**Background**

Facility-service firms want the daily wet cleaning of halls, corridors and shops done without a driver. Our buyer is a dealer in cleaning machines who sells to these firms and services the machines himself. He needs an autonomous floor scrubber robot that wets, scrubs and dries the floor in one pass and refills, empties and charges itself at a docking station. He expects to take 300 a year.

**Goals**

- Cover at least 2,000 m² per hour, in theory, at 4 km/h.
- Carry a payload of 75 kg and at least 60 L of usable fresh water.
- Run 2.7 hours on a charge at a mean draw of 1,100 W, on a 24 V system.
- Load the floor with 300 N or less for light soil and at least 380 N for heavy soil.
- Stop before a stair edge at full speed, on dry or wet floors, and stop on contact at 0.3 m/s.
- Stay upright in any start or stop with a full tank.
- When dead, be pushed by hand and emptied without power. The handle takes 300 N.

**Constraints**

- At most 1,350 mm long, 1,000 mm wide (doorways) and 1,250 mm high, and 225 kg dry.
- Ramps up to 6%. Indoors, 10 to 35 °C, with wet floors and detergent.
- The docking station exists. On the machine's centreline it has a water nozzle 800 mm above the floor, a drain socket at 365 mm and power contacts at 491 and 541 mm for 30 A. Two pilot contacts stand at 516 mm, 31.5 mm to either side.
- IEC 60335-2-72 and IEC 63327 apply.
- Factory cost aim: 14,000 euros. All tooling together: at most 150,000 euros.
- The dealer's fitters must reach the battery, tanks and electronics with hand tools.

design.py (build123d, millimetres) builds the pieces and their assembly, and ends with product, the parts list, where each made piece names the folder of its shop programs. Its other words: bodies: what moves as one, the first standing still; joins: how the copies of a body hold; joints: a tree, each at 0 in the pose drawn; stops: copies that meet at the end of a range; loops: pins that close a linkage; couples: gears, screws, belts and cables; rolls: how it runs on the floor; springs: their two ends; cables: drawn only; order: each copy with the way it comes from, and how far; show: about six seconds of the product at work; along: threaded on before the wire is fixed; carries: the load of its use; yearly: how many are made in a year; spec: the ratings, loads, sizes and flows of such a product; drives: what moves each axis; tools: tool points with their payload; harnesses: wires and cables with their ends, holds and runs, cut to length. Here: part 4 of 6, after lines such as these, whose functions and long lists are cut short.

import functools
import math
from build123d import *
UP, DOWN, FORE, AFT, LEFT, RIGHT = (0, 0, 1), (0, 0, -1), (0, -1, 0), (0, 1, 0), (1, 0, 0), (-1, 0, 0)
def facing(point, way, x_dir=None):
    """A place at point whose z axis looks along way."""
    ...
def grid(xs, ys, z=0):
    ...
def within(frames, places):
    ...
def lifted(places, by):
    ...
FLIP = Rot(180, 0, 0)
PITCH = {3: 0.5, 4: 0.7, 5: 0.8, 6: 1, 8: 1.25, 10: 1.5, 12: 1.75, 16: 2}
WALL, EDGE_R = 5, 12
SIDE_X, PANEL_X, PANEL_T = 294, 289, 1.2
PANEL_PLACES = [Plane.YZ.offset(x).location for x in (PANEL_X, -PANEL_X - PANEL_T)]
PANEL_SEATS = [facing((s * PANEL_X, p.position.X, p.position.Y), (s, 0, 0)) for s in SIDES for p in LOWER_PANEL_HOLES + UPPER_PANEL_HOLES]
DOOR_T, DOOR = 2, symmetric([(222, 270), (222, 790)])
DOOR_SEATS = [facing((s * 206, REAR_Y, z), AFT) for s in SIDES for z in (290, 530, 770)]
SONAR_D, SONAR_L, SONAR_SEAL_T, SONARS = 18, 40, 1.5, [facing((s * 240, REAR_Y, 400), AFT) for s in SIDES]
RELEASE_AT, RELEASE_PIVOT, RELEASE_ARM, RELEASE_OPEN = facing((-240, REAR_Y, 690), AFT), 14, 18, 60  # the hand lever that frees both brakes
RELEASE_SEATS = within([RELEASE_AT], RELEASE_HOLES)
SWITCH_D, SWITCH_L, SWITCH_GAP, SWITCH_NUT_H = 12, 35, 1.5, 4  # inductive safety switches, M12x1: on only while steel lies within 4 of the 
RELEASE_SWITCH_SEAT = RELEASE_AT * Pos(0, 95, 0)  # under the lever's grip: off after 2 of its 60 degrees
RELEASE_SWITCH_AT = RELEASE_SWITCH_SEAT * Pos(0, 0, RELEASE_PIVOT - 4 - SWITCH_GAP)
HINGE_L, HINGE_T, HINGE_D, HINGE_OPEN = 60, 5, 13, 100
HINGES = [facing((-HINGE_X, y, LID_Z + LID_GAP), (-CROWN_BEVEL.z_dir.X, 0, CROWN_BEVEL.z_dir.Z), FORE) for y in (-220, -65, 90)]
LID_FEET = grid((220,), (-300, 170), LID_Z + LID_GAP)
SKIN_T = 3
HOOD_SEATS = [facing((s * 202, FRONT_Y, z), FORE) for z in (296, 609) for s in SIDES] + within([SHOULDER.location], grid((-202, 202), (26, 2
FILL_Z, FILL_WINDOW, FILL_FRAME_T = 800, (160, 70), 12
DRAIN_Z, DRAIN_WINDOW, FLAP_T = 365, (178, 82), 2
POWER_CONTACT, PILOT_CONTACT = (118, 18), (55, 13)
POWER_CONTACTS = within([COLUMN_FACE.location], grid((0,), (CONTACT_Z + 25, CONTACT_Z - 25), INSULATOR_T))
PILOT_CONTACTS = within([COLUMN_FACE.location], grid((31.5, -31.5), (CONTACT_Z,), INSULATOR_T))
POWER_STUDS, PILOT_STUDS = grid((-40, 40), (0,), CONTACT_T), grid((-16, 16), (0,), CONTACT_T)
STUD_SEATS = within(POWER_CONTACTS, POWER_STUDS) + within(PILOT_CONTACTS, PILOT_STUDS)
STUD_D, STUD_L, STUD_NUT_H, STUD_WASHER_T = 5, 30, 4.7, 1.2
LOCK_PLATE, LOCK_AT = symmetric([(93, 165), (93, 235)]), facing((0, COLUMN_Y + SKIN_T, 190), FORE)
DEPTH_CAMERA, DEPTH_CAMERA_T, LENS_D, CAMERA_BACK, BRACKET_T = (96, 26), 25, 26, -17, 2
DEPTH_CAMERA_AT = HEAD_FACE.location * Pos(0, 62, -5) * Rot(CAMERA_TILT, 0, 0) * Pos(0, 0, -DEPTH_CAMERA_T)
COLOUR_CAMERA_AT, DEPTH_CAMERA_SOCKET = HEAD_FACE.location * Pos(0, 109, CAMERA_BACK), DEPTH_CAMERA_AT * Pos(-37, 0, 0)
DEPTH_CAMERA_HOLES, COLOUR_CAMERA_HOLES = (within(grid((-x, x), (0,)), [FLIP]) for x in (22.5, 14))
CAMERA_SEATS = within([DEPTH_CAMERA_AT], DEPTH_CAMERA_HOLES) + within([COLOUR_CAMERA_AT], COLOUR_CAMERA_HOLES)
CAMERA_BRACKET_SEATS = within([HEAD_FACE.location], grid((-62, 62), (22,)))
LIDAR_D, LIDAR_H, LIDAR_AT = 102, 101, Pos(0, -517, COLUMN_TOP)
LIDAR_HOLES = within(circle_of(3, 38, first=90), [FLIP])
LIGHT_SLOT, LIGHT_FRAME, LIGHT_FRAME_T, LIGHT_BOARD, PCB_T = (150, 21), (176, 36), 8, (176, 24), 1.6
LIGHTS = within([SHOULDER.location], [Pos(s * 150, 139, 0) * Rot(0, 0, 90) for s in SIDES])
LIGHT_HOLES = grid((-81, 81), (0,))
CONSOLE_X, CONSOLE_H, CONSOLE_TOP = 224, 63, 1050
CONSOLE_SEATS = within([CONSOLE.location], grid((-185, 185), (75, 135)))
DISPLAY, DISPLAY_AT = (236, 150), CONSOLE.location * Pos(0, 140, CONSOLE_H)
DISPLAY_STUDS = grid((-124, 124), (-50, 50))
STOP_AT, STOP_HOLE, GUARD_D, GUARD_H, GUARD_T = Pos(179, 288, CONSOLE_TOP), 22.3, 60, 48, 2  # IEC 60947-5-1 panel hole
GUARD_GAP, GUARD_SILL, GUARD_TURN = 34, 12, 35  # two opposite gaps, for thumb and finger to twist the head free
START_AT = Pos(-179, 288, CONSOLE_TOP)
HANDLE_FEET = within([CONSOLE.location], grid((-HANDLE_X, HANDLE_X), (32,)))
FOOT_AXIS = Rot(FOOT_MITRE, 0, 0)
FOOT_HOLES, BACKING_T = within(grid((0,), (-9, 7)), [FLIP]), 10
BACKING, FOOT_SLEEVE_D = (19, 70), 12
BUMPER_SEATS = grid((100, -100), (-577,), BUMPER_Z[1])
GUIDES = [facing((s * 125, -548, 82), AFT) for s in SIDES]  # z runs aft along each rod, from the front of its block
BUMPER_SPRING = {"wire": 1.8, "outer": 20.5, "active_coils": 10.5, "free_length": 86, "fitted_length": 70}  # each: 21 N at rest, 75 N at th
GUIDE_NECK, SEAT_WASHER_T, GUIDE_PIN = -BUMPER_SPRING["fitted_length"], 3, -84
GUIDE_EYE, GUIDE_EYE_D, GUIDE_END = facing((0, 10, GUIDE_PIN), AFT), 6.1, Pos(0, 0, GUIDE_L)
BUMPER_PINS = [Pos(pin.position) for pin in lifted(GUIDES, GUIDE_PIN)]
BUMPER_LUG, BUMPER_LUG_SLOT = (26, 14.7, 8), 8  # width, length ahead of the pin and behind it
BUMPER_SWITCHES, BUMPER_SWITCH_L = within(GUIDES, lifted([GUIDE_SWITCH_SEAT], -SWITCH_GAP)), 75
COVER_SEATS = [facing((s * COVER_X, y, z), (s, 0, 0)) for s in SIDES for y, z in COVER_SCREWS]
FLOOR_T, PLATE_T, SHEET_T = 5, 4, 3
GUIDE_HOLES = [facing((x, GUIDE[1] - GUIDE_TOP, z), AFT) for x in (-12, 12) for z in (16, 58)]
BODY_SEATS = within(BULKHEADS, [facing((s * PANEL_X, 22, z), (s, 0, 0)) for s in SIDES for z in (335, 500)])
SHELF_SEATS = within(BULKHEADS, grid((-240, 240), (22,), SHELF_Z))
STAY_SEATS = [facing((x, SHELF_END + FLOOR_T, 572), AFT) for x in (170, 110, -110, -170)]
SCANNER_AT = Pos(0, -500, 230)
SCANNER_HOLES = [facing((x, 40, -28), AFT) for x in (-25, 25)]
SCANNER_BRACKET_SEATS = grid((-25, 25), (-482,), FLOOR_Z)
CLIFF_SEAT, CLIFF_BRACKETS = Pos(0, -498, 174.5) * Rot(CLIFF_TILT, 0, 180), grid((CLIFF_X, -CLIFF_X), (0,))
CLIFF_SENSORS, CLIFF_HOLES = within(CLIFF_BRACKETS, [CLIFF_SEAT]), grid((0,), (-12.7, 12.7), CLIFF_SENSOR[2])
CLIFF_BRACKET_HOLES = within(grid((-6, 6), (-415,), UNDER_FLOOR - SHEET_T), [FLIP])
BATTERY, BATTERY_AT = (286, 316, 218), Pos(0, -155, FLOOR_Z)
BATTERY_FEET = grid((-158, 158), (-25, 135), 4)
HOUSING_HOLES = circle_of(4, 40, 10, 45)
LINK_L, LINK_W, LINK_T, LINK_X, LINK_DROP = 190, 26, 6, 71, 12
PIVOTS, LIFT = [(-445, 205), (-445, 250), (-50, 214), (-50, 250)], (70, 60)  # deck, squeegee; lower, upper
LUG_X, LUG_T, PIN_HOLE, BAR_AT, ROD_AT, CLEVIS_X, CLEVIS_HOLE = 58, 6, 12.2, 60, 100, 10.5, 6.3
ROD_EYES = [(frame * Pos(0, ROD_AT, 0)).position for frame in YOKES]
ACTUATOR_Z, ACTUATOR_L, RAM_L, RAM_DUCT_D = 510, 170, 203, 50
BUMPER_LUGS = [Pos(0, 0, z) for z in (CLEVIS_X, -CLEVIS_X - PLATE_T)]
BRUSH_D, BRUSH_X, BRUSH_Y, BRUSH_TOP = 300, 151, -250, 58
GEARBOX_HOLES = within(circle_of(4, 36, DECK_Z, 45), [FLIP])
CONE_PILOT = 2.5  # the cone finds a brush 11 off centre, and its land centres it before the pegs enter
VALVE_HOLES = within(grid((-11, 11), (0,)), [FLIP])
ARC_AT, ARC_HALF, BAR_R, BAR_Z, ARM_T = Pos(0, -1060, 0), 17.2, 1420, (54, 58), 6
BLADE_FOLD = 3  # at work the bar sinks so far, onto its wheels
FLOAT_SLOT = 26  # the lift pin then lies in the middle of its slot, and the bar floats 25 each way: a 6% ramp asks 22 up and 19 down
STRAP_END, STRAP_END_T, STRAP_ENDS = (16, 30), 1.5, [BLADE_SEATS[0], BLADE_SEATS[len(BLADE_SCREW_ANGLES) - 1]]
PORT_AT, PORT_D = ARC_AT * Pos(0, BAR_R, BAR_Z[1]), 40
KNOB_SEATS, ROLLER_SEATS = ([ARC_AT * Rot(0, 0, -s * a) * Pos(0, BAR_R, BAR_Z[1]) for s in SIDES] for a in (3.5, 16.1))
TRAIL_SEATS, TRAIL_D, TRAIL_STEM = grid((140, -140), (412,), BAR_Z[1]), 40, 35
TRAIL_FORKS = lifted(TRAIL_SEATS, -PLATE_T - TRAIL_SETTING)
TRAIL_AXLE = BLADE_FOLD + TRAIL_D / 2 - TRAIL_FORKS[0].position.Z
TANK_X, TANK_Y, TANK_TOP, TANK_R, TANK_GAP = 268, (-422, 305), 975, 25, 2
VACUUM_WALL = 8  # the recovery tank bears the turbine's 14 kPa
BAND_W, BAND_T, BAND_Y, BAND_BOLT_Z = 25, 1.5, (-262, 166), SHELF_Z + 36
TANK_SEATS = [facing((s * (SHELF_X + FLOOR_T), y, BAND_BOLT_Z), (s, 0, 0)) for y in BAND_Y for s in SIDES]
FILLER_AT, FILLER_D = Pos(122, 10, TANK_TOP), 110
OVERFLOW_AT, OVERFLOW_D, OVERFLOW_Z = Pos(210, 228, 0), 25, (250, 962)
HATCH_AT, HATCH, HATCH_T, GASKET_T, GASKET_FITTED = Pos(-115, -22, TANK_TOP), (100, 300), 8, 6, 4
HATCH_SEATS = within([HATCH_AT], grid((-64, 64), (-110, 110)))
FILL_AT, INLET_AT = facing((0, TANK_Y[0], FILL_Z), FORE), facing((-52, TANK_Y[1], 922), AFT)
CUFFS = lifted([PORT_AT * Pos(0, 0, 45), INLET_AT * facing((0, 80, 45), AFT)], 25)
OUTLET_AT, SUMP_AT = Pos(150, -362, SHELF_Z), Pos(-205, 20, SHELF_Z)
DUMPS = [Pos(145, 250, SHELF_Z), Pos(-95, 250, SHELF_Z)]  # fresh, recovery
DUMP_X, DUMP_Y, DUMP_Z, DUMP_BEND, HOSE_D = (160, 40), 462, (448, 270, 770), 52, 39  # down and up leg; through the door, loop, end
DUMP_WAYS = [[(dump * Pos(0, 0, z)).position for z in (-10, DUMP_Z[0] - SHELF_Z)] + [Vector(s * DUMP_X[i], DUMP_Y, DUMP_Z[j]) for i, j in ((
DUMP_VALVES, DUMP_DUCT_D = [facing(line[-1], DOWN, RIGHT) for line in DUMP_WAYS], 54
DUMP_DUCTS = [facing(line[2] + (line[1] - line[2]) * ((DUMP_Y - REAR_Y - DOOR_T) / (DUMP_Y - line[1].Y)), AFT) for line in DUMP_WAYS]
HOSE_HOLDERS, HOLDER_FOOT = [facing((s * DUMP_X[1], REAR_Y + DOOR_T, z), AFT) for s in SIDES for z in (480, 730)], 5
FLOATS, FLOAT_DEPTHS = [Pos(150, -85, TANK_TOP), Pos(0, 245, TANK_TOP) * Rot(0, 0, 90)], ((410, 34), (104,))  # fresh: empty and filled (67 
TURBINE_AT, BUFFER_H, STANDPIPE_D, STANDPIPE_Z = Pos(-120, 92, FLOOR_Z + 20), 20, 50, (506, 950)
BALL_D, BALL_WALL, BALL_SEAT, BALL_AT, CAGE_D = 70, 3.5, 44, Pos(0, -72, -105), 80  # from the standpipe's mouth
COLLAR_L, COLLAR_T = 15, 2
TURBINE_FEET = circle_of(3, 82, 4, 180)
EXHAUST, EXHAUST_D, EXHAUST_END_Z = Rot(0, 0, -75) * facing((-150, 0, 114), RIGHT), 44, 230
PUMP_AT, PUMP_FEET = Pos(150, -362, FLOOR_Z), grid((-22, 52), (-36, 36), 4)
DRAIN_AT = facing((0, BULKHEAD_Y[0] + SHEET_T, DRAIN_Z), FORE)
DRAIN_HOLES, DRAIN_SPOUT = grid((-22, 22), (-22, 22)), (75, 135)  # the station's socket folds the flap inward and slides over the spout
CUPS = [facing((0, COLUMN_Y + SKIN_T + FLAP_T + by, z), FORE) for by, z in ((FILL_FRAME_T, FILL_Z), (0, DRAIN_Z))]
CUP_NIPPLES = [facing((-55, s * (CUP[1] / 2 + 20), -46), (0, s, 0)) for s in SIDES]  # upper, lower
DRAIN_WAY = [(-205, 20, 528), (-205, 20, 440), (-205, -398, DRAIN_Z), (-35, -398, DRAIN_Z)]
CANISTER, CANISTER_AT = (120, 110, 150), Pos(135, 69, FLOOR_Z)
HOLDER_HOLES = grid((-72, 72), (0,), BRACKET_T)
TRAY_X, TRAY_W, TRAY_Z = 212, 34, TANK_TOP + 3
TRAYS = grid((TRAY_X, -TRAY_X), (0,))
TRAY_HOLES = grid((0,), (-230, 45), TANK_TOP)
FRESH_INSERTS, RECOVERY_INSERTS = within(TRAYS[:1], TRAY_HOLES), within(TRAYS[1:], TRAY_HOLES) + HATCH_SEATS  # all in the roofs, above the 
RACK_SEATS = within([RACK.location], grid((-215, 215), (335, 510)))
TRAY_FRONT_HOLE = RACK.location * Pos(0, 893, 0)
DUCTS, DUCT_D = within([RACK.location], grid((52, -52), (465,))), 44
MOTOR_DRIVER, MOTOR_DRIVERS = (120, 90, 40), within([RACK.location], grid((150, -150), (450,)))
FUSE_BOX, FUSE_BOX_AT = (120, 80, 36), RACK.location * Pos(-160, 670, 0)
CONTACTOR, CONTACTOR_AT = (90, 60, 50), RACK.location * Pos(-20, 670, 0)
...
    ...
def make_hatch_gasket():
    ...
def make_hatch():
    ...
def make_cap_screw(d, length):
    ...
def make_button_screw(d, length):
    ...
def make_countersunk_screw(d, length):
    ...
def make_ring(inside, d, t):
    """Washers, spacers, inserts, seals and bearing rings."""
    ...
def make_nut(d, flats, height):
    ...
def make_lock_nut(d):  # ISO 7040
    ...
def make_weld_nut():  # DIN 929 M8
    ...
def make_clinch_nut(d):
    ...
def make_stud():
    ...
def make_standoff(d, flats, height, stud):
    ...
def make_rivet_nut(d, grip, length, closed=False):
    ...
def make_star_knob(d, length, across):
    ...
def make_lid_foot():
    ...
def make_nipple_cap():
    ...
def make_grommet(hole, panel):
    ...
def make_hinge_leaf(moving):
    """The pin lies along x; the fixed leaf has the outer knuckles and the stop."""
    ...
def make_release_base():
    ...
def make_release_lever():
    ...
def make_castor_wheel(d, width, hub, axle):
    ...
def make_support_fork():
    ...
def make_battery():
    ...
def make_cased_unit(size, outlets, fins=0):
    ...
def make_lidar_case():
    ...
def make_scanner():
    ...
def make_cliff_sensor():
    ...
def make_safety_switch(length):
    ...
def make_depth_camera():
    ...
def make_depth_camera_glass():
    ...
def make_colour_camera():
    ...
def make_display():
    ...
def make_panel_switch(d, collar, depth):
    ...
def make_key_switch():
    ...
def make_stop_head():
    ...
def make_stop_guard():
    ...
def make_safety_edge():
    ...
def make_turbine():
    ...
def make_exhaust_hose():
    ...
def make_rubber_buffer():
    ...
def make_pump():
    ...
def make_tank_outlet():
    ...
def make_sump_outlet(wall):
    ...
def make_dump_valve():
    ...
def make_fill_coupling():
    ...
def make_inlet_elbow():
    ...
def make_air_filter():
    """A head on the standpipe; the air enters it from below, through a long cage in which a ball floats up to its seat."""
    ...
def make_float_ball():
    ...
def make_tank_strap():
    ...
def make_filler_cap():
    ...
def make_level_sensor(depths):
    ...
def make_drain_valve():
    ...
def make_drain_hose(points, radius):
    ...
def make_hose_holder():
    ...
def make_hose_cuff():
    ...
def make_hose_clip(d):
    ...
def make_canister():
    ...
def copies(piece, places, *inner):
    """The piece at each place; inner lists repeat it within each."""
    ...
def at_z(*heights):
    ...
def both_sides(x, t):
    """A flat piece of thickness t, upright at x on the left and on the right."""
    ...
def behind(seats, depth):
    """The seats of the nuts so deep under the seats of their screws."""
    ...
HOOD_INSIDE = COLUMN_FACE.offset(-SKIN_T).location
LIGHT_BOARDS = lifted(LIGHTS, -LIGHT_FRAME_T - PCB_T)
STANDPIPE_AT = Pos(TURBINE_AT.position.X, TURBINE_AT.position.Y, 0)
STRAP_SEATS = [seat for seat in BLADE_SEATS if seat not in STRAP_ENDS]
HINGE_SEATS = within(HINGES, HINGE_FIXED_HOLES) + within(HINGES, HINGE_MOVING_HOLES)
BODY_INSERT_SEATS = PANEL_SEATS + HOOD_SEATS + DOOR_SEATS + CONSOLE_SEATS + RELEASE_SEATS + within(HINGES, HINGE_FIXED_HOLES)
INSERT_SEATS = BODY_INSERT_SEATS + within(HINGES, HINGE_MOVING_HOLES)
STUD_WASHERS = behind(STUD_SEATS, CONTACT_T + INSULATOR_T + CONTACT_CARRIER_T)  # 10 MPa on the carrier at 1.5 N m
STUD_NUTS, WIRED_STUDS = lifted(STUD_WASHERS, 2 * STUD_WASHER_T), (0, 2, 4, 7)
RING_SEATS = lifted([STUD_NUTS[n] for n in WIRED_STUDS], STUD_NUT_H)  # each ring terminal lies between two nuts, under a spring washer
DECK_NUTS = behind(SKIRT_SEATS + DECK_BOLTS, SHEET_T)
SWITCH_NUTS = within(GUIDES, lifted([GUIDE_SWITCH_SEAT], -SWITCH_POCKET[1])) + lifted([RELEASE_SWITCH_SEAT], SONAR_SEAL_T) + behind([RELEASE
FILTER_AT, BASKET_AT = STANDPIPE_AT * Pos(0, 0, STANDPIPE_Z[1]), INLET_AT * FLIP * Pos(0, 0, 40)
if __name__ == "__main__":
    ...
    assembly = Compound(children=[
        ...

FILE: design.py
        *copies(make_button_screw(5, 10), STRAP_SEATS),  # Blade screw
        *copies(make_strap_end(), STRAP_ENDS),  # Strap end
        *copies(make_button_screw(5, 12), STRAP_ENDS, at_z(STRAP_END_T)),  # Strap end screw
        PORT_AT * make_suction_port(),  # Suction port-1
        *copies(make_star_knob(8, 16, 40), KNOB_SEATS, at_z(ARM_T)),  # Squeegee knob
        *copies(make_deflector_roller(), ROLLER_SEATS),  # Deflector roller
        *copies(make_roller_post(), ROLLER_SEATS),  # Roller post
        *copies(make_lock_nut(8), behind(ROLLER_SEATS, PLATE_T)),  # Roller nut
        *copies(make_support_fork(), TRAIL_FORKS),  # Support fork
        *copies(make_weld_nut(), TRAIL_SEATS),  # Setting nut
        *copies(make_lock_nut(8), TRAIL_SEATS, at_z(5.6)),  # Support nut
        *copies(make_castor_wheel(TRAIL_D, 16, 20, 6), TRAIL_FORKS, [facing((0, 0, TRAIL_AXLE), (1, 0, 0))]),  # Support wheel
        BATTERY_AT * make_battery(),  # Battery-1
        *copies(make_cap_screw(8, 16), [BATTERY_AT], BATTERY_FEET),  # Battery screw
        TURBINE_AT * make_turbine(),  # Turbine-1
        *copies(make_rubber_buffer(), [TURBINE_AT], TURBINE_FEET, at_z(-4)),  # Turbine mount
        *copies(make_cap_screw(6, 10), [TURBINE_AT], TURBINE_FEET),  # Turbine screw
        TURBINE_AT * Pos(0, 0, 154) * make_ring(STANDPIPE_D - 2.5, STANDPIPE_D + 7.5, 54),  # Turbine sleeve-1
        Location() * make_exhaust_hose(),  # Exhaust hose-1
        TURBINE_AT * EXHAUST * Pos(0, 0, -20) * make_hose_clip(EXHAUST_D + 8),  # Exhaust hose clip-1
        PUMP_AT * make_pump(),  # Pump-1
        *copies(make_cap_screw(5, 10), [PUMP_AT], PUMP_FEET),  # Pump screw
        PUMP_AT * Pos(0, 0, 66) * make_ring(13, 19, 88),  # Feed hose-1
        *copies(make_hose_clip(19), [PUMP_AT * Rot(0, 0, 180)], at_z(71, 140)),  # Feed hose clip
        DRAIN_AT * make_drain_valve(),  # Drain valve-1
        *copies(make_cap_screw(5, 10), [DRAIN_AT], DRAIN_HOLES, at_z(SHEET_T)),  # Drain valve screw
        Location() * make_drain_hose(DRAIN_WAY, 62),  # Drain hose-1
        DRAIN_AT * Pos(0, 0, DRAIN_SPOUT[0]) * make_ring(31, 39, DRAIN_SPOUT[1] - DRAIN_SPOUT[0]),  # Drain spout-1
        *copies(make_hose_clip(HOSE_D), [SUMP_AT * Pos(0, 0, -28), DRAIN_AT * facing((-44, 0, -27), (-1, 0, 0), AFT), DRAIN_AT * Pos(0, 0, DRAIN_SPOUT[0] + 7)]),  # Drain hose clip
        *copies(make_hose_clip(HOSE_D), lifted(DUMPS, -28) + lifted(DUMP_VALVES, 10)),  # Drain hose clip
        Location() * make_drain_hose(DUMP_WAYS[0], DUMP_BEND),  # Fresh dump hose-1
        Location() * make_drain_hose(DUMP_WAYS[1], DUMP_BEND),  # Dump hose-1
        *copies(make_dump_valve(), DUMP_VALVES),  # Dump valve
        *copies(make_grommet(DUMP_DUCT_D, DOOR_T), DUMP_DUCTS),  # Door grommet
        *copies(make_hose_holder(), HOSE_HOLDERS),  # Hose holder
        *copies(make_button_screw(5, 10), HOSE_HOLDERS, at_z(HOLDER_FOOT)),  # Hose holder screw
        *copies(make_clinch_nut(5), behind(HOSE_HOLDERS, DOOR_T)),  # Hose holder nut
        *copies(make_dock_cup(), CUPS),  # Dock cup
        CUPS[0] * CUP_NIPPLES[0] * make_nipple_cap(),  # Nipple cap-1
        CANISTER_AT * make_canister_holder(),  # Canister holder-1
        *copies(make_cap_screw(5, 8), [CANISTER_AT], HOLDER_HOLES),  # Holder screw
        CANISTER_AT * Pos(0, 0, BRACKET_T) * make_canister(),  # Detergent canister-1
        Location() * make_shelf(),  # Shelf-1
        *copies(make_shelf_lug(), [Pos(0, eye.Y, ACTUATOR_Z) for eye in ROD_EYES], both_sides(CLEVIS_X, PLATE_T)),  # Shelf lug
        *copies(make_countersunk_screw(6, 16), SHELF_SEATS),  # Shelf screw
        Location() * make_fresh_tank(),  # Fresh tank-1
        Location() * make_recovery_tank(),  # Recovery tank-1
        *copies(make_rivet_nut(6, VACUUM_WALL, 23, True), RECOVERY_INSERTS),  # Tank insert
        *copies(make_rivet_nut(6, WALL, 23, True), FRESH_INSERTS),  # Fresh tank insert
        *copies(make_tank_strap(), grid((0,), BAND_Y)),  # Tank strap
        *copies(make_button_screw(6, 8), TANK_SEATS, at_z(BAND_T)),  # Tank screw
        OVERFLOW_AT * make_overflow_pipe(),  # Overflow pipe-1
        FILLER_AT * make_filler_cap(),  # Filler cap-1
        FILL_AT * make_fill_coupling(),  # Fill coupling-1
        OUTLET_AT * make_tank_outlet(),  # Tank outlet-1
        DUMPS[0] * make_sump_outlet(WALL),  # Fresh sump outlet-1
        *copies(make_sump_outlet(VACUUM_WALL), [SUMP_AT, DUMPS[1]]),  # Sump outlet
        FLOATS[0] * make_level_sensor(FLOAT_DEPTHS[0]),  # Level sensor-1
        FLOATS[1] * make_level_sensor(FLOAT_DEPTHS[1]),  # Recovery level sensor-1
        STANDPIPE_AT * make_standpipe(),  # Standpipe-1
        FILTER_AT * make_air_filter(),  # Air filter-1
        FILTER_AT * BALL_AT * make_float_ball(),  # Float ball-1
        FILTER_AT * make_ring(STANDPIPE_D - 1, STANDPIPE_D + 2 * COLLAR_T, -COLLAR_L),  # Filter collar-1
        INLET_AT * make_inlet_elbow(),  # Inlet elbow-1
        *copies(make_hose_cuff(), CUFFS),  # Hose cuff
        BASKET_AT * make_debris_basket(),  # Debris basket-1
        BASKET_AT * make_ring(PORT_D - 1, PORT_D + 2 * COLLAR_T + 0.5, -COLLAR_L),  # Basket collar-1
        Location() * make_hatch_gasket(),  # Hatch gasket-1
        Location() * make_hatch(),  # Hatch-1
        *copies(make_star_knob(6, 30, 25), HATCH_SEATS, at_z(GASKET_FITTED + HATCH_T)),  # Hatch knob
        Location() * make_electronics_panel(),  # Electronics panel-1
        *copies(make_clinch_nut(4), behind(UNIT_SEATS, 3 + SHEET_T)),  # Unit nut
        *copies(make_clinch_nut(3), [MAIN_BOARD_AT], behind(MAIN_BOARD_HOLES, STANDOFF_H + SHEET_T)),  # Board nut
        *copies(make_cap_screw(6, 10), RACK_SEATS),  # Electronics panel screw
        *copies(make_grommet(DUCT_D, 2 * SHEET_T), DUCTS),  # Grommet
        *copies(make_cased_unit(MOTOR_DRIVER, DRIVER_SOCKETS, 11), MOTOR_DRIVERS),  # Motor driver
        FUSE_BOX_AT * make_cased_unit(FUSE_BOX, FUSE_SOCKETS),  # Fuse box-1
        CONTACTOR_AT * make_cased_unit(CONTACTOR, CONTACTOR_SOCKETS),  # Contactor-1
        COMPUTER_AT * make_cased_unit(COMPUTER, COMPUTER_SOCKETS, 12),  # Computer-1
        SAFETY_UNIT_AT * make_cased_unit(SAFETY_UNIT, SAFETY_SOCKETS),  # Safety controller-1
        *copies(make_cap_screw(4, 8), UNIT_SEATS),  # Unit screw
        MAIN_BOARD_AT * make_cleaning_board(),  # Cleaning board-1
        *copies(make_standoff(3, 5.5, STANDOFF_H, 5), [MAIN_BOARD_AT], MAIN_BOARD_HOLES, at_z(-STANDOFF_H)),  # Board standoff
        *copies(make_cap_screw(3, 6), [MAIN_BOARD_AT], MAIN_BOARD_HOLES, at_z(PCB_T)),  # Board screw
        *copies(make_cable_tray(), TRAYS),  # Cable tray
        *copies(make_clinch_nut(4), TRAYS, behind([TRAY_FRONT_HOLE], SHEET_T + BRACKET_T)),  # Tray nut
        *copies(make_ring(6.4, 18, TRAY_Z - TANK_TOP), TRAYS, TRAY_HOLES),  # Tray spacer
        *copies(make_button_screw(6, 25), TRAYS, TRAY_HOLES, at_z(TRAY_Z - TANK_TOP + BRACKET_T)),  # Tray screw
        *copies(make_button_screw(4, 8), TRAYS, [TRAY_FRONT_HOLE]),  # Tray front screw
        SCANNER_AT * make_scanner(),  # Safety scanner-1
        Location() * make_scanner_bracket(),  # Scanner bracket-1
        *copies(make_clinch_nut(5), behind(SCANNER_BRACKET_SEATS, FLOOR_T + SHEET_T)),  # Scanner nut
        *copies(make_cap_screw(5, 10), lifted(within([SCANNER_AT], SCANNER_HOLES), SHEET_T) + SCANNER_BRACKET_SEATS),  # Scanner screw
        Location() * make_bumper(),  # Bumper-1
        Location() * make_safety_edge(),  # Safety edge-1
        Location() * make_bumper_beam(),  # Bumper beam-1
        *copies(make_guide_rod(), GUIDES),  # Guide rod
        *copies(make_bumper_lug(0), BUMPER_PINS[:1], BUMPER_LUGS),  # Bumper lug
        *copies(make_bumper_lug(BUMPER_LUG_SLOT), BUMPER_PINS[1:], BUMPER_LUGS),  # Slotted bumper lug
        *copies(make_ring(17, 30, SEAT_WASHER_T), behind(GUIDES, -GUIDE_NECK)),  # Seat washer
        *copies(make_guide_block(), GUIDES),  # Guide block
        *copies(make_ring(6.4, 18, 1.6), GUIDES, GUIDE_HOLES),  # Guide washer
        *copies(make_cap_screw(6, 70), GUIDES, GUIDE_HOLES, at_z(1.6)),  # Guide screw
        *copies(make_spring(BUMPER_SPRING), GUIDES, [FLIP]),  # Bumper spring
        *copies(make_guide_flag(), GUIDES, [GUIDE_END]),  # Guide flag
        *copies(make_button_screw(6, 12), GUIDES, [GUIDE_END], at_z(SHEET_T)),  # Flag screw
        *copies(make_safety_switch(BUMPER_SWITCH_L), BUMPER_SWITCHES),  # Bumper switch
        *copies(make_cliff_bracket(), CLIFF_BRACKETS),  # Cliff bracket
        *copies(make_cap_screw(5, 8), CLIFF_BRACKETS, CLIFF_BRACKET_HOLES),  # Cliff bracket screw
        *copies(make_cliff_sensor(), CLIFF_SENSORS),  # Cliff sensor
        *copies(make_cap_screw(3, 14), CLIFF_SENSORS, CLIFF_HOLES),  # Cliff sensor screw
        *copies(make_button_screw(5, 8), BUMPER_SEATS),  # Bumper screw
        *copies(make_body_sleeve(), BODY_SEATS),  # Body sleeve
        Location() * make_body(),  # Body-1
        *copies(make_countersunk_screw(6, 20), BODY_SEATS),  # Body screw
        *copies(make_rivet_nut(5, WALL, 12), INSERT_SEATS),  # Insert
        *copies(make_panel_switch(SONAR_D, 3, SONAR_L), SONARS),  # Sonar
        *copies(make_ring(SONAR_D + 0.2, 28, SONAR_SEAL_T), behind(SONARS, WALL)),  # Sonar seal
        *copies(make_nut(SONAR_D, 24, 4), behind(SONARS, WALL + SONAR_SEAL_T)),  # Sonar nut
        RELEASE_AT * make_release_base(),  # Release base-1
        RELEASE_AT * make_release_lever(),  # Release lever-1
        *copies(make_button_screw(5, 16), RELEASE_SEATS, at_z(4)),  # Release screw
        RELEASE_SWITCH_AT * make_safety_switch(SWITCH_L),  # Release switch-1
        RELEASE_SWITCH_SEAT * make_ring(SWITCH_D + 0.2, 22, SONAR_SEAL_T),  # Release switch seal-1
        *copies(make_nut(SWITCH_D, 17, SWITCH_NUT_H), SWITCH_NUTS),  # Switch nut
        Location() * make_handle(),  # Handle-1
        *copies(make_handle_foot(), HANDLE_FEET, [FOOT_AXIS]),  # Handle foot
        *copies(make_handle_backing(), HANDLE_FEET),  # Handle backing
        *copies(make_ring(8.4, FOOT_SLEEVE_D, WALL), HANDLE_FEET, FOOT_HOLES),  # Handle sleeve
        Location() * make_handle_stay(1),  # Left handle stay-1
        Location() * make_handle_stay(-1),  # Right handle stay-1
        *copies(make_cap_screw(8, 12), STAY_SEATS),  # Stay screw
        *copies(make_cap_screw(8, 30), HANDLE_FEET, FOOT_HOLES, at_z(WALL + BACKING_T)),  # Handle screw
        *copies(make_lower_panel(), PANEL_PLACES),  # Lower panel
        *copies(make_upper_panel(), PANEL_PLACES),  # Upper panel
        *copies(make_button_screw(5, 16), PANEL_SEATS, at_z(PANEL_T)),  # Panel screw
        Location() * make_wheel_cover(1),  # Left wheel cover-1
        Location() * make_wheel_cover(-1),  # Right wheel cover-1
        *copies(make_button_screw(5, 12), COVER_SEATS),  # Cover screw
        Location() * make_rear_door(),  # Rear door-1
        *copies(make_button_screw(5, 16), DOOR_SEATS, at_z(DOOR_T)),  # Door screw
        Location() * make_lid(),  # Lid-1
        *copies(make_lid_foot(), LID_FEET),  # Lid foot
        *copies(make_hinge_leaf(False), HINGES),  # Hinge fixed leaf
        *copies(make_hinge_leaf(True), HINGES),  # Hinge moving leaf
        *copies(make_button_screw(5, 16), HINGE_SEATS, at_z(HINGE_T)),  # Hinge screw
        Location() * make_console(),  # Console-1
        *copies(make_standoff(5, 8, CONSOLE_H - SKIN_T, 12), CONSOLE_SEATS),  # Console standoff
        *copies(make_button_screw(5, 10), CONSOLE_SEATS, at_z(CONSOLE_H)),  # Console screw
        DISPLAY_AT * make_display(),  # Display-1
        *copies(make_nut(3, 5.5, 2.4), [DISPLAY_AT], DISPLAY_STUDS, at_z(-SKIN_T), [FLIP]),  # Display nut
        STOP_AT * Rot(0, 0, GUARD_TURN) * make_stop_guard(),  # Stop guard-1
        STOP_AT * Pos(0, 0, GUARD_T) * make_panel_switch(22, 11, 36),  # Stop button-1
        STOP_AT * Pos(0, 0, GUARD_T) * make_stop_head(),  # Stop button head-1
        START_AT * make_panel_switch(22, 3, 34),  # Start button-1
        *copies(make_nut(22, 27, 5), [STOP_AT, START_AT], at_z(-SKIN_T - 5)),  # Button nut
        Location() * make_hood(),  # Hood-1
        *copies(make_button_screw(5, 16), HOOD_SEATS, at_z(SKIN_T)),  # Hood screw
        LIDAR_AT * make_lidar_case(),  # Lidar-1
        LIDAR_AT * Pos(0, 0, 20) * make_ring(LIDAR_D - 10, LIDAR_D - 1, LIDAR_H - 34),  # Lidar window-1
        *copies(make_cap_screw(4, 10), [LIDAR_AT], LIDAR_HOLES, at_z(SKIN_T)),  # Lidar screw
        Location() * make_camera_bracket(),  # Camera bracket-1
        *copies(make_clinch_nut(4), behind(CAMERA_BRACKET_SEATS, SKIN_T + BRACKET_T)),  # Camera bracket nut
        *copies(make_button_screw(4, 8), CAMERA_BRACKET_SEATS),  # Camera bracket screw
        DEPTH_CAMERA_AT * make_depth_camera(),  # Depth camera-1
        DEPTH_CAMERA_AT * make_depth_camera_glass(),  # Depth camera glass-1
        COLOUR_CAMERA_AT * make_colour_camera(),  # Colour camera-1
        *copies(make_cap_screw(3, 6), CAMERA_SEATS, at_z(BRACKET_T)),  # Camera screw
        *copies(make_light_lens(), LIGHTS),  # Light lens
        *copies(make_light_frame(), LIGHTS),  # Light frame
        *copies(make_light_board(), LIGHT_BOARDS),  # Light board
        *copies(make_cap_screw(3, 8), LIGHT_BOARDS, LIGHT_HOLES, [FLIP]),  # Light screw
        HOOD_INSIDE * Pos(0, FILL_Z, -FILL_FRAME_T) * make_fill_frame(),  # Fill frame-1
        HOOD_INSIDE * Pos(0, FILL_Z, -FILL_FRAME_T - FLAP_T) * make_fill_flap(),  # Fill flap-1

        HOOD_INSIDE * Pos(0, DRAIN_Z, -FLAP_T) * make_drain_flap(),  # Drain flap-1
        Location() * make_dock_marker(),  # Dock marker-1
        Location() * make_contact_insulator(),  # Contact insulator-1
        *copies(make_contact(POWER_CONTACT, POWER_STUDS), POWER_CONTACTS),  # Power contact
        *copies(make_contact(PILOT_CONTACT, PILOT_STUDS), PILOT_CONTACTS),  # Pilot contact
        *copies(make_stud(), STUD_SEATS),  # Contact stud
        Location() * make_contact_carrier(),  # Contact carrier-1
        *copies(make_ring(5.3, 15, STUD_WASHER_T), STUD_WASHERS),  # Contact washer
        *copies(make_ring(5.3, 11, STUD_WASHER_T), lifted(STUD_WASHERS, STUD_WASHER_T) + lifted(RING_SEATS, 1)),  # Contact spring washer
        *copies(make_nut(STUD_D, 8, STUD_NUT_H), STUD_NUTS + lifted(RING_SEATS, 1 + STUD_WASHER_T)),  # Contact nut
        Location() * make_lock_plate(),  # Lock plate-1
        LOCK_AT * make_key_switch(),  # Key switch-1
        LOCK_AT * Pos(0, 0, -SKIN_T - 3) * make_nut(19, 22, 3),  # Key switch nut-1
    ])


# ---------------------------------------------------------------- pieces


def point(place):
    return [round(v, 3) for v in place.position]


def way(place, local=UP):
    return [round(v, 5) for v in (place * Pos(local)).position - place.position]


def tapped(places, d, depth, male=False, pitch=None):
    return [{"male": male, "d": d, "pitch": pitch or PITCH[d], "from": point(p), "to": point(p * Pos(0, 0, -depth))} for p in places]


def made(material, finish, *names, **more):
    return {name: {"folder": name.lower().replace(" ", "_"), "material": material, "finish": finish, **more} for name in names}


def unit(name, material, finish, grams, **more):
    return {"bought": name, "material": material, "finish": finish, "grams": grams, **more}


def standard(finish, table):
    return {name: {"bought": size, "finish": finish} for size, names in table.items() for name in names}


STEEL, STAINLESS, ACETAL = "mild steel S235", "stainless steel 304", "acetal (POM)"
BRIGHT, SLATE, BLACK, COATED = "stainless steel", "#414753 plastic", "black plastic", "black paint"
WHEEL_DRIVE = "brushless motor 24 V 300 W 3000 rpm with planetary gearbox 30:1, spring brake 2 N m with hand release, and encoder 1024"
BRUSH_DRIVE = "brushless motor 24 V 300 W with offset spur gearbox, 220 rpm, 11 N m"
ACTUATOR = "electric linear actuator 24 V, 1500 N, 6 mm/s, stroke 75, with potentiometer, IP65"
DISC_BRUSH = "disc brush 300, polypropylene bristles, with magnet coupling"
CASTOR = "non-marking swivel castor 100 x 32, polyurethane tread, plate 100 x 85, 200 kg"
SUPPORT, HINGE = "fixed castor 40 x 16, M8 x 35 stem, stainless", "torque hinge 60 x 60, 4 N m, with stop at 100 degrees"
FILTER = "float cage 80 x 140 with 70 mm shut-off ball and a push-on rubber collar for 50 mm pipe"
LIDAR, CAMERA, STOP = "3D lidar, 32 beams, 12 W, power over Ethernet", "stereo depth camera, USB 3, 5 V 3 W", "short-body emergency stop switch 22 mm, mushroom head 40, twist to release, 2 NC"
RELEASE = "Bowden control lever, steel, with a detent at each end, and its cable"
SAFETY_SWITCH = "inductive safety switch M12x1, flush, 4 mm, 24 V 0.4 W, two OSSD outputs, IP67"

PIECES = {
    **made("HDPE", SLATE, "Body", "Lid"),
    **made("HDPE", "#d8dad6 plastic", "Fresh tank", "Overflow pipe"),
    **made("HDPE", "#7b8088 plastic", "Recovery tank", "Standpipe"),
    **made("ABS", "#252b30 plastic", "Hood", "Console", "Fill frame", "Light frame"),
    **made("ABS", "#383c45 plastic", "Bumper", "Left wheel cover", "Right wheel cover", "Lock plate"),
    **made("PC V0", BLACK, "Contact insulator", "Contact carrier"),
    **made("PP", "yellow plastic", "Debris basket"),
    **made("acrylic", "#6dffb0 plastic", "Light lens"),
    **made("acrylic", "#5d626e plastic", "Dock marker"),
    **made("acrylic", "clear", "Hatch"),
    **made(STAINLESS, BRIGHT, "Lower panel", "Upper panel", "Link", "Lift tube", "Lift lug", "Slotted lug", "Link pin", "Carrier", "Swing post", "Swing sleeve", "Stop pin", "Stop lever", "Swing arm",
           "Squeegee bar", "Front rib", "Rear rib", "Suction port", "Roller post", "Canister holder", "Bumper beam", "Guide rod", "Bumper spring", "Centring cone", "Body sleeve", "Strap end",
           "Bumper lug", "Slotted bumper lug", "Pitch cheek", "Pitch block", "Rocker sleeve"),
    **made("spring steel", "zinc steel", "Deck spring"),
    "Rocker lever": {"folder": "stop_lever", "material": STAINLESS, "finish": BRIGHT},
    "Rocker pin": {"folder": "stop_pin", "material": STAINLESS, "finish": BRIGHT},
    **made("brass C360", "brass", "Spring seat"),
    **made(STAINLESS, "#59616a paint", "Front strap", "Rear strap", "Skirt clamp"),
    **made("structural steel S355", COATED, "Floor", "Rail", "Shelf"),
    **made(STEEL, COATED, "Nose plate", "Cradle", "Front bulkhead", "Rear bulkhead", "Cover post", "Shelf lug", "Deck", "Deck lug", "Handle", "Handle foot", "Handle backing", "Left handle stay", "Right handle stay", "Tip arm"),
    **made(STEEL, "zinc steel", "Scanner bracket", "Camera bracket", "Cable tray", "Inner spacer", "Outer spacer", "Cliff bracket", "Guide flag"),
    **made("stainless steel 420", BRIGHT, "Axle"),  # the bar comes hardened and tempered, 1.4021 QT800
    **made("stainless steel 430", BRIGHT, "Brush hub"),  # ferritic, for the brush's magnets
    **made("aluminium 6061-T6", "aluminium", "Bearing housing"),
    **made("aluminium A356", "aluminium", "Wheel hub"),  # aged to T6 before it is turned
    **made("aluminium 5052-H32", "aluminium", "Hub cap", "Electronics panel"),
    **made("aluminium 5052-H32", "#383c45 paint", "Rear door"),
    **made("brass C260", "nickel", "Power contact", "Pilot contact"),
    **made(ACETAL, BLACK, "Link bush", "Swing bush", "Guide block", "Tip roller"),
    **made(ACETAL, "#c9cacc plastic", "Deflector roller"),
    **made("rubber NR", "#55585a rubber", "Tyre"),
    **made("rubber NR", "#b8262c rubber", "Side skirt", "Front blade", "Rear blade"),
    **made("rubber EPDM", "black rubber", "Fill flap", "Drain flap", "Front skirt", "Dock cup"),
    **made("foam", "black rubber", "Hatch gasket"), **made("foam", "#b8262c rubber", "End seal"),  # closed-cell EPDM
    **made("FR4", "green", "Cleaning board"),
    **made("FR4", "white", "Light board"),
    "Wheel gearbox": unit(WHEEL_DRIVE, "steel", "aluminium", 1700, threads=tapped(lifted(HOUSING_HOLES, -16), 8, 14)),
    "Planet carrier": unit(WHEEL_DRIVE, "steel", "steel", 800),
    "Wheel motor stator": unit(WHEEL_DRIVE, "steel", COATED, 1700),
    "Wheel motor rotor": unit(WHEEL_DRIVE, "steel", "steel", 750),
    "Wheel brake": unit(WHEEL_DRIVE, "steel", "zinc steel", 700),
    "Brake lever": unit(WHEEL_DRIVE, "steel", "zinc steel", 50),
    "Release base": unit(RELEASE, "PA6-GF30", BLACK, 20),
    "Release lever": unit(RELEASE, "steel", "red paint", 165),
    "Wheel encoder": unit(WHEEL_DRIVE, "PA6", BLACK, 40),
    "Brush gearbox": unit(BRUSH_DRIVE, "aluminium", "aluminium", 700, threads=tapped(GEARBOX_HOLES, 6, 12)),
    "Brush motor": unit(BRUSH_DRIVE, "steel", "#d5d8d4 paint", 3100),
    "Brush shaft": unit(BRUSH_DRIVE, BRIGHT, BRIGHT, 330, threads=tapped([Pos(0, 0, BRUSH_TOP + CONE_PILOT + 0.5) * FLIP], 8, 18)),
    "Brush": unit(DISC_BRUSH, "PP", "#24252a plastic", 1100),
    "Brush magnet": unit(DISC_BRUSH, "neodymium magnet", "nickel", 7),
    "Actuator housing": unit(ACTUATOR, "aluminium", "aluminium", 760),
    "Actuator rod": unit(ACTUATOR, BRIGHT, "chrome", 280),
    "Castor plate": unit(CASTOR, "zinc steel", "zinc steel", 295),
    "Castor fork": unit(CASTOR, "zinc steel", "zinc steel", 304),
    "Castor wheel": unit(CASTOR, "PA6", "grey", 198),  # a polyamide centre under the polyurethane tread
    "Support fork": unit(SUPPORT, BRIGHT, BRIGHT, 47, threads=tapped(at_z(TRAIL_STEM), 8, TRAIL_STEM, True)),
    "Support wheel": unit(SUPPORT, "PA6", "grey plastic", 18),
    "Battery": unit("LiFePO4 battery 25.6 V 150 Ah with BMS, protection, thermistors and switched charge port", "steel", "#23456f paint", 35000),
    "Turbine": unit("bypass suction turbine 24 V 400 W 14 kPa, brushless, with driver and silencer", "aluminium", "zinc steel", 2600),
    "Turbine mount": unit("rubber buffer 20 x 20, M6 x 5 stud and M6 bush", "rubber NR", "black rubber", 18, threads=tapped(at_z(0), 6, 8) + tapped(at_z(-BUFFER_H), 6, FLOOR_T, True)),
    "Turbine sleeve": unit("EPDM hose 47.5 x 5, 54 long", "rubber EPDM", "black rubber", 52),
    "Pump": unit("diaphragm pump 24 V 20 W, 3 L/min", "PP", BLACK, 600),
    "Hose cuff": unit("push-on rubber cuff 40 for a 38 mm suction hose", "rubber EPDM", "black rubber", 35),
    "Feed hose": unit("EPDM hose 13 x 3, 88 long", "rubber EPDM", "black rubber", 16),
    "Drain hose": unit("corrugated EPDM hose with wire helix 32 x 3.5, least bend radius 50, 640 long", "rubber EPDM", "black rubber", 320),
    "Dump hose": unit("corrugated EPDM hose with wire helix 32 x 3.5, least bend radius 50, 1010 long", "rubber EPDM", "black rubber", 505),
    "Fresh dump hose": unit("corrugated EPDM hose with wire helix 32 x 3.5, least bend radius 50, 1000 long", "rubber EPDM", "black rubber", 500),
    "Hose holder": unit("snap-in pipe clip 40, for an M5 screw", "PP", BLACK, 9),
    "Door grommet": unit("rubber grommet for a 54 mm hole in 2 mm", "rubber EPDM", "black rubber", 5),
    "Dump valve": unit("hand ball valve DN25 with a 32 mm barb", "PP", "grey plastic", 90),
    "Exhaust hose": unit("EPDM elbow hose 44 x 4, 90 degrees, legs 90 and 205", "rubber EPDM", "black rubber", 190),
    "Exhaust hose clip": unit("worm-drive hose clip 40-60", BRIGHT, BRIGHT, 19),
    "Drain spout": unit("EPDM hose 31 x 4, 60 long", "rubber EPDM", "black rubber", 30),
    "Branch hose": unit("EPDM elbow hose 6.6 x 1.7, 270 long", "rubber EPDM", "black rubber", 13),
    "Feed hose clip": unit("worm-drive hose clip 12-22", BRIGHT, BRIGHT, 12),
    "Drain hose clip": unit("worm-drive hose clip 25-40", BRIGHT, BRIGHT, 16),
    "Drain valve": unit("motorised angle ball valve DN25, 24 V 5 W, spring return, with spout", "PP", "grey plastic", 520, threads=tapped(DRAIN_HOLES, 5, 10)),
    "Solenoid valve": unit("water solenoid valve 24 V 5 W, two outlets with 1.8 mm jets", "PA6", "#2a5cae plastic", 110, threads=tapped(VALVE_HOLES, 4, 6)),
    "Detergent canister": unit("detergent canister 1.7 L with screw cap and dosing pump 24 V 5 W", "HDPE", "white plastic", 300),
    "Filler cap": unit("vented push-in rubber tank cap for a 110 mm opening", "rubber EPDM", "#2a5cae plastic", 80),
    "Fill coupling": unit("spin-weld docking coupling 3/4 inch with check valve", "HDPE", "#2a5cae plastic", 80),
    "Tank outlet": unit("spin-weld tank outlet with shut-off tap and strainer, 13 mm barb", "HDPE", "white plastic", 55),
    "Sump outlet": unit("spin-weld tank outlet, 32 mm barb", "HDPE", BLACK, 15),
    "Fresh sump outlet": unit("spin-weld tank outlet for a 5 mm wall, 32 mm barb", "HDPE", BLACK, 15),
    "Inlet elbow": unit("weld-in elbow 40 x 2.5", "HDPE", BLACK, 45),
    "Level sensor": unit("two-point float switch, stem 420, screwed into its weld-in boss", "HDPE", "white plastic", 70),
    "Recovery level sensor": unit("float switch, stem 115, screwed into its weld-in boss", "HDPE", "white plastic", 45),
    "Air filter": unit(FILTER, "PP", "white plastic", 85),
    "Float ball": unit(FILTER, "PP", "white plastic", 44),
    "Filter collar": unit(FILTER, "rubber EPDM", "black rubber", 7),
    "Basket collar": unit("push-on rubber collar for 40 mm pipe, 15 long", "rubber EPDM", "black rubber", 6),
    "Tank insert": unit("closed-end blind rivet nut M6, small countersunk head, grip 8, A2", BRIGHT, BRIGHT, 7, set=True, threads=tapped(at_z(-VACUUM_WALL - 1), 6, 12.5)),
    "Fresh tank insert": unit("closed-end blind rivet nut M6, small countersunk head, grip 5, A2", BRIGHT, BRIGHT, 7, set=True, threads=tapped(at_z(-WALL - 1), 6, 15.5)),
    "Tank strap": unit("band clamp for tanks, 25 x 1.5, 1350 long, with bolt eyes and over-centre tensioner", BRIGHT, BRIGHT, 480),
    "Handle sleeve": unit("spacer sleeve 12 x 8.4 x 5", BRIGHT, BRIGHT, 2.3),
    "Spring collar": unit("clamp collar 20 x 40 x 15", BRIGHT, BRIGHT, 105),
    "Lift pin": unit("spring pin ISO 8752 6 x 36, A2", BRIGHT, BRIGHT, 5),
    "Trunnion screw": unit("shoulder screw 8 x 5, M6, hardened and zinc-plated", "steel", "zinc steel", 8, threads=tapped(at_z(0), 6, 9, True)),
    "Tip roller screw": unit("shoulder screw 12 x 20, M10, A2", BRIGHT, BRIGHT, 43, threads=tapped(at_z(0), 10, 18, True)),
    "Drive peg": unit("taper-nosed locating pin 10 with M6 stud, A2", BRIGHT, BRIGHT, 6, threads=tapped(at_z(0), 6, 8, True)),
    "Contact stud": unit("threaded stud DIN 976 M5 x 30, brass", "brass", "nickel", 3, threads=tapped(at_z(0), STUD_D, STUD_L, True)),
    "Tray spacer": unit("spacer washer 18 x 6.4 x 3", "aluminium", "aluminium", 2),
    "Floor grommet": unit("rubber grommet for a 30 mm hole in 5 mm", "rubber EPDM", "black rubber", 3),
    "Hatch knob": unit("star knob 25, M6x30 stud, DIN 6336", "PA6", BLACK, 14, threads=tapped(at_z(0), 6, 30, True)),
    "Squeegee knob": unit("star knob 40, M8x16 stud, DIN 6336", "PA6", BLACK, 30, threads=tapped(at_z(0), 8, 16, True)),
    "Grommet": unit("rubber grommet for a 44 mm hole in 6 mm", "rubber EPDM", "black rubber", 6),
    "Motor driver": unit("two-channel brushless motor driver 24 V, 2 x 40 A peak, brake output, switched output with an electronic fuse of 1 to 20 A, encoder output, safe torque off, CAN", "aluminium", "aluminium", 600),
    "Fuse box": unit("fuse box 32 V with 80 A main fuse, 40 A charge fuse, 5 A blade fuses, 16 mm2 terminals, key relay, charge relay and negative bus", "PBT-GF30 V0", BLACK, 330),
    "Contactor": unit("contactor box: sealed DC contactor 100 A, coil 24 V 3 W, negative bus, outputs fused 30, 40 and 7.5 A", "PBT-GF30 V0", "grey plastic", 260),
    "Computer": unit("fanless navigation computer 24 V 30 W with isolated supply, PoE port, modem and inertial sensor", "aluminium", "dark grey paint", 1100),
    "Safety controller": unit("safety controller 24 V 4 W, two channels, with speed monitor and field selection, CAN", "PC V0", "yellow plastic", 300),
    "Safety scanner": unit("safety laser scanner 24 V 6 W, 270 degrees, switched fields", "aluminium", BLACK, 800, threads=tapped(SCANNER_HOLES, 5, 9)),
    "Safety edge": unit("self-adhesive pressure-sensitive safety edge 22 x 8", "rubber EPDM", "#33363d rubber", 150),
    "Cliff sensor": unit("time-of-flight laser distance switch 24 V 0.5 W, class 1, range 1 m, IP67", "ABS", BLACK, 12),
    "Sonar": unit("ultrasonic proximity switch M18, 24 V 0.6 W, range 1 m, IP67", "PBT-GF30", BLACK, 20, threads=tapped(at_z(0), SONAR_D, 13, True, 1)),
    "Sonar seal": unit("rubber washer 28 x 18.2 x 1.5", "rubber EPDM", "black rubber", 0.6),
    "Sonar nut": unit("panel nut M18x1", "PA6", BLACK, 1.2, threads=tapped(at_z(4), SONAR_D, 4, pitch=1)),
    "Release switch": unit(SAFETY_SWITCH + ", with cable", BRIGHT, BRIGHT, 22, threads=tapped(at_z(0), SWITCH_D, SWITCH_L, True, 1)),
    "Bumper switch": unit(SAFETY_SWITCH + ", with M12 plug", BRIGHT, BRIGHT, 40, threads=tapped(at_z(0), SWITCH_D, BUMPER_SWITCH_L, True, 1)),
    "Release switch seal": unit("rubber washer 22 x 12.2 x 1.5", "rubber EPDM", "black rubber", 0.5),
    "Switch nut": unit("panel nut M12x1, A2", BRIGHT, BRIGHT, 4, threads=tapped(at_z(SWITCH_NUT_H), SWITCH_D, SWITCH_NUT_H, pitch=1)),
    "Lidar": unit(LIDAR, "aluminium", "aluminium", 930, threads=tapped(LIDAR_HOLES, 4, 9)),
    "Lidar window": unit(LIDAR, "PC", "#22252f plastic", 70),
    "Depth camera": unit(CAMERA, "aluminium", "aluminium", 90, threads=tapped(DEPTH_CAMERA_HOLES, 3, 6)),
    "Depth camera glass": unit(CAMERA, "glass", BLACK, 5),
    "Colour camera": unit("colour camera, USB, 5 V 1 W", "aluminium", BLACK, 45, threads=tapped(COLOUR_CAMERA_HOLES, 3, 6)),
    "Display": unit("touch display 10.1 inch, USB-C, 5 V 7 W, with four M3 studs", "ABS", "#10161f plastic", 750, threads=tapped(DISPLAY_STUDS, 3, 9, True)),
    "Stop button": unit(STOP, "PA6", BLACK, 42, threads=tapped(at_z(0), 22, 13, True, 1.5)),
    "Stop button head": unit(STOP, "PA6", "red plastic", 14),
    "Stop guard": unit("protective collar for a 22 mm emergency stop", "PA6", "#f2bf1d plastic", 25),
    "Start button": unit("push button 22 mm, 1 NO", BRIGHT, BRIGHT, 35, threads=tapped(at_z(0), 22, 13, True, 1.5)),
    "Button nut": unit("panel nut M22x1.5", "PA6", "grey plastic", 3, threads=tapped(at_z(5), 22, 5, pitch=1.5)),
    "Key switch": unit("key switch 19 mm, 1 NO", "zinc", "chrome", 40, threads=tapped(at_z(0), 19, 13, True, 1)),
    "Key switch nut": unit("panel nut M19x1", "zinc steel", "zinc steel", 3, threads=tapped(at_z(3), 19, 3, pitch=1)),
    "Hinge fixed leaf": unit(HINGE, "zinc", COATED, 75),
    "Hinge moving leaf": unit(HINGE, "zinc", COATED, 62),
    "Board standoff": unit("hexagon standoff M3 x 10, male and female", "brass", "brass", 2, threads=tapped(at_z(STANDOFF_H), 3, 6) + tapped(at_z(0), 3, 5, True)),
    "Console standoff": unit("hexagon standoff M5 x 60, male and female", "zinc steel", "zinc steel", 25, threads=tapped(at_z(CONSOLE_H - SKIN_T), 5, 10) + tapped(at_z(0), 5, 12, True)),
    "Axle seal": unit("double-lip shaft seal DIN 3760, 30 x 47 x 7, NBR", "rubber NBR", "black rubber", 12),
    "Axle circlip": unit("shaft circlip DIN 471 25 x 1.2, groove 23.9 x 1.3", "spring steel", "blackened steel", 2, flexible=True),
    "Housing circlip": unit("bore circlip DIN 472 52 x 2, groove 55 x 2.15", "spring steel", "blackened steel", 9, flexible=True),
    "Wheel key": unit("parallel key DIN6885 A 8 x 7 x 25, steel C45", "steel C45", "steel", 10),
    "Drive key": unit("parallel key DIN6885 A 6 x 6 x 25, steel C45", "steel C45", "steel", 7),
    "Clevis pin": unit("grooved clevis pin 6 x 32, hardened and zinc-plated", "steel", "zinc steel", 8),
    "End washer": unit("large washer M8, 35 x 2", BRIGHT, BRIGHT, 14),
    "Deck washer": unit("thick washer DIN 7349 M6, 17 x 3", BRIGHT, BRIGHT, 4.6),
    "Battery nut": unit("hexagon weld nut DIN 929 M8, plain steel", STEEL, COATED, 6, threads=tapped(at_z(5.6), 8, 6.5)),
    **dict.fromkeys(("Knob nut", "Setting nut"), unit("hexagon weld nut DIN 929 M8, A2", STAINLESS, BRIGHT, 6, threads=tapped(at_z(5.6), 8, 6.5))),
    "Rocker screw": unit("shoulder screw ISO 7379 20 x 80, M16, A2", BRIGHT, BRIGHT, 305, threads=tapped(at_z(0), 16, 22, True)),
    "Link clip": {"bought": "DIN6799 10", "finish": BRIGHT},
    "Clevis clip": {"bought": "DIN6799 5", "finish": BRIGHT, "flexible": True},
    "Insert": unit("blind rivet nut M5, small countersunk head, knurled, grip 5, A2", BRIGHT, BRIGHT, 2.2, set=True, threads=tapped(at_z(-WALL - 1), 5, 6)),
    "Seat washer": {"bought": "ISO7089 M16", "finish": BRIGHT},
    "Guide washer": unit("large washer M6, 18 x 1.6", BRIGHT, BRIGHT, 2.8),
    "Contact nut": {"bought": "ISO4032 M5", "finish": "brass"},
    "Contact washer": unit("large washer ISO 7093 M5, 15 x 1.2, A2", BRIGHT, BRIGHT, 1.5),
    "Contact spring washer": unit("conical spring washer DIN 6796 M5, 11 x 1.2, A2", BRIGHT, BRIGHT, 0.7),  # 1.55 high when free, drawn flat
    "Lid foot": unit("push-in rubber buffer 10 x 3 for a 5 mm hole", "rubber EPDM", "black rubber", 0.4),
    "Nipple cap": unit("push-on rubber cap 9.5 x 12", "rubber EPDM", "black rubber", 1),
    **standard("steel", {"BEARING 6205": ["Bearing inner ring", "Bearing outer ring"]}),
    **standard("zinc steel", {"CLINCH M3": ["Board nut"], "CLINCH M4": ["Unit nut", "Tray nut", "Camera bracket nut"], "CLINCH M5": ["Scanner nut", "Hose holder nut"], "CLINCH M6": ["Frame nut", "Deck nut"]}),
    **standard("blackened steel", {"ISO7380 M5x16": ["Hood screw"], "ISO7380 M5x12": ["Cover screw"], "ISO7380 M4x8": ["Camera bracket screw"], "ISO7380 M5x8": ["Bumper screw"]}),
    **standard(BRIGHT, {
        "ISO4762 M3x6": ["Board screw", "Camera screw"], "ISO4762 M3x8": ["Light screw"], "ISO4762 M4x8": ["Unit screw", "Solenoid screw"], "ISO4762 M4x10": ["Lidar screw"],
        "ISO4762 M5x8": ["Holder screw", "Cliff bracket screw"], "ISO4762 M5x10": ["Pump screw", "Drain valve screw", "Scanner screw"], "ISO4762 M6x70": ["Guide screw"], "ISO4762 M6x10": ["Turbine screw", "Electronics panel screw"],
        "ISO4762 M6x12": ["Gearbox screw"], "ISO4762 M8x12": ["Castor screw", "Stay screw"], "ISO4762 M8x16": ["Battery screw"], "ISO4762 M8x25": ["Housing screw"], "ISO4762 M8x30": ["Handle screw", "Cone screw"],
        "ISO7380 M4x8": ["Hub cap screw", "Tray front screw"], "ISO7380 M5x16": ["Panel screw", "Door screw", "Hinge screw", "Release screw"], "ISO7380 M5x10": ["Blade screw", "Console screw", "Hose holder screw"], "ISO7380 M5x12": ["Strap end screw"],
        "ISO7380 M6x12": ["Skirt screw", "Flag screw"], "ISO7380 M6x16": ["Deck bolt"], "ISO7380 M6x25": ["Tray screw"], "ISO7380 M6x8": ["Tank screw"], "ISO7380 M8x16": ["End screw"],
        "ISO10642 M6x16": ["Shelf screw"], "ISO10642 M6x20": ["Body screw"], "ISO4762 M3x14": ["Cliff sensor screw"], "ISO4032 M3": ["Display nut"], "ISO7040 M10": ["Tip roller nut"], "ISO7040 M8": ["Roller nut", "Support nut", "Pitch nut"],
        "ISO4762 M8x60": ["Pitch screw"], "ISO7089 M8": ["Pitch washer"]}),
}


# ---------------------------------------------------------------- bodies, joins and joints


def each(names, *numbers):
    """Copies by number; names are parted by commas."""
    return [f"{name}-{k}" for name in names.split(", ") for k in numbers or (1,)]


def span(names, first, last):
    return each(names, *range(first, last + 1))


def joined(how, base, others):
    return [[copy, base, how] for copy in others]


def paired(how, name, base, count):
    return [[f"{name}-{k}", f"{base}-{k}", how] for k in range(1, count + 1)]


def hinge(name, on, at, axis, **more):
    return {"name": name, "type": "hinge", "on": on, "moves": name, "at": list(at), "axis": list(axis), **more}


def slide(name, on, at, axis, *ends, **more):
    return hinge(name, on, at, axis, range=list(ends), **more) | {"type": "slide"}


HANDS, LIFTS, ACROSS = {1: "left", 2: "right"}, ("deck", "squeegee"), (1, 0, 0)
STROKE = [round(rise * ROD_AT / LINK_L, 1) for rise in LIFT]
LOWERED = (-20, -round(BLADE_FOLD * ROD_AT / LINK_L + FLOAT_SLOT / 2, 1))  # the deck's rod runs on into its spring, for pressure and 25 of wear; the squeegee's to the middle of its slot
PRESSED = 7  # of the deck spring, for 345 N on the brushes
BALL_RISE = round(-BALL_AT.position.Z - math.sqrt(BALL_D ** 2 - BALL_SEAT ** 2) / 2, 2)
BODY_INSERTS, LUGS = len(BODY_INSERT_SEATS), ("Lift lug", "Slotted lug")
LID_INSERTS = span("Insert", BODY_INSERTS + 1, len(INSERT_SEATS))
STAYS = {k: f"{hand.title()} handle stay-1" for k, hand in HANDS.items()}
BULKHEAD_NUTS = {"Front bulkhead-1": (1, 2, 3, 4, 9, 10, 13, 14, 15, 16), "Rear bulkhead-1": (5, 6, 7, 8, 11, 12)}

BODIES = {
    "frame": ["Floor-1"],
    "castor swivel": ["Castor fork-1"],
    "castor wheel": ["Castor wheel-1"],
    "deck": each("Deck, Solenoid valve, Branch hose") + each("Deck lug, Front skirt, Brush gearbox, Brush motor, Side skirt, Skirt clamp, Solenoid screw", 1, 2)
    + span("Gearbox screw", 1, 8) + span("Deck nut", 1, len(DECK_NUTS)) + span("Skirt screw, Deck washer, Deck bolt", 1, 6) + each("Link pin, Link clip", 2, 4, 6, 8),
    "squeegee": each("Carrier, Swing post") + each("End washer, End screw", 3) + each("Link pin, Link clip", 10, 12, 14, 16),
    "squeegee swing": each("Swing sleeve, Stop pin, Stop lever, Pitch block, Rocker screw") + each("Swing bush, Pitch cheek, Pitch screw, Pitch nut", 1, 2) + span("Pitch washer", 1, 4),
    "squeegee rock": each("Rocker sleeve, Rocker lever, Rocker pin, Squeegee bar, Front rib, Rear rib, Front blade, Rear blade, Front strap, Rear strap, Suction port, Hose cuff") + each("Swing bush", 3, 4)
    + each("Swing arm, Squeegee knob, Knob nut, Setting nut, End seal, Roller post, Roller nut, Support fork, Support nut, Strap end, Strap end screw", 1, 2) + span("Blade screw", 1, len(STRAP_SEATS)),
    "lid": ["Lid-1"] + each("Lid foot", 1, 2) + span("Hinge moving leaf", 1, 3) + span("Hinge screw", 7, 12) + LID_INSERTS,
    "deck float": ["Spring seat-1"] + each("Trunnion screw", 1, 2),
    "bumper": each("Bumper, Safety edge, Bumper beam") + each("Bumper screw, Bumper lug, Slotted bumper lug", 1, 2),
    "brake release": ["Release lever-1"],
    "shut-off": ["Float ball-1"],
}
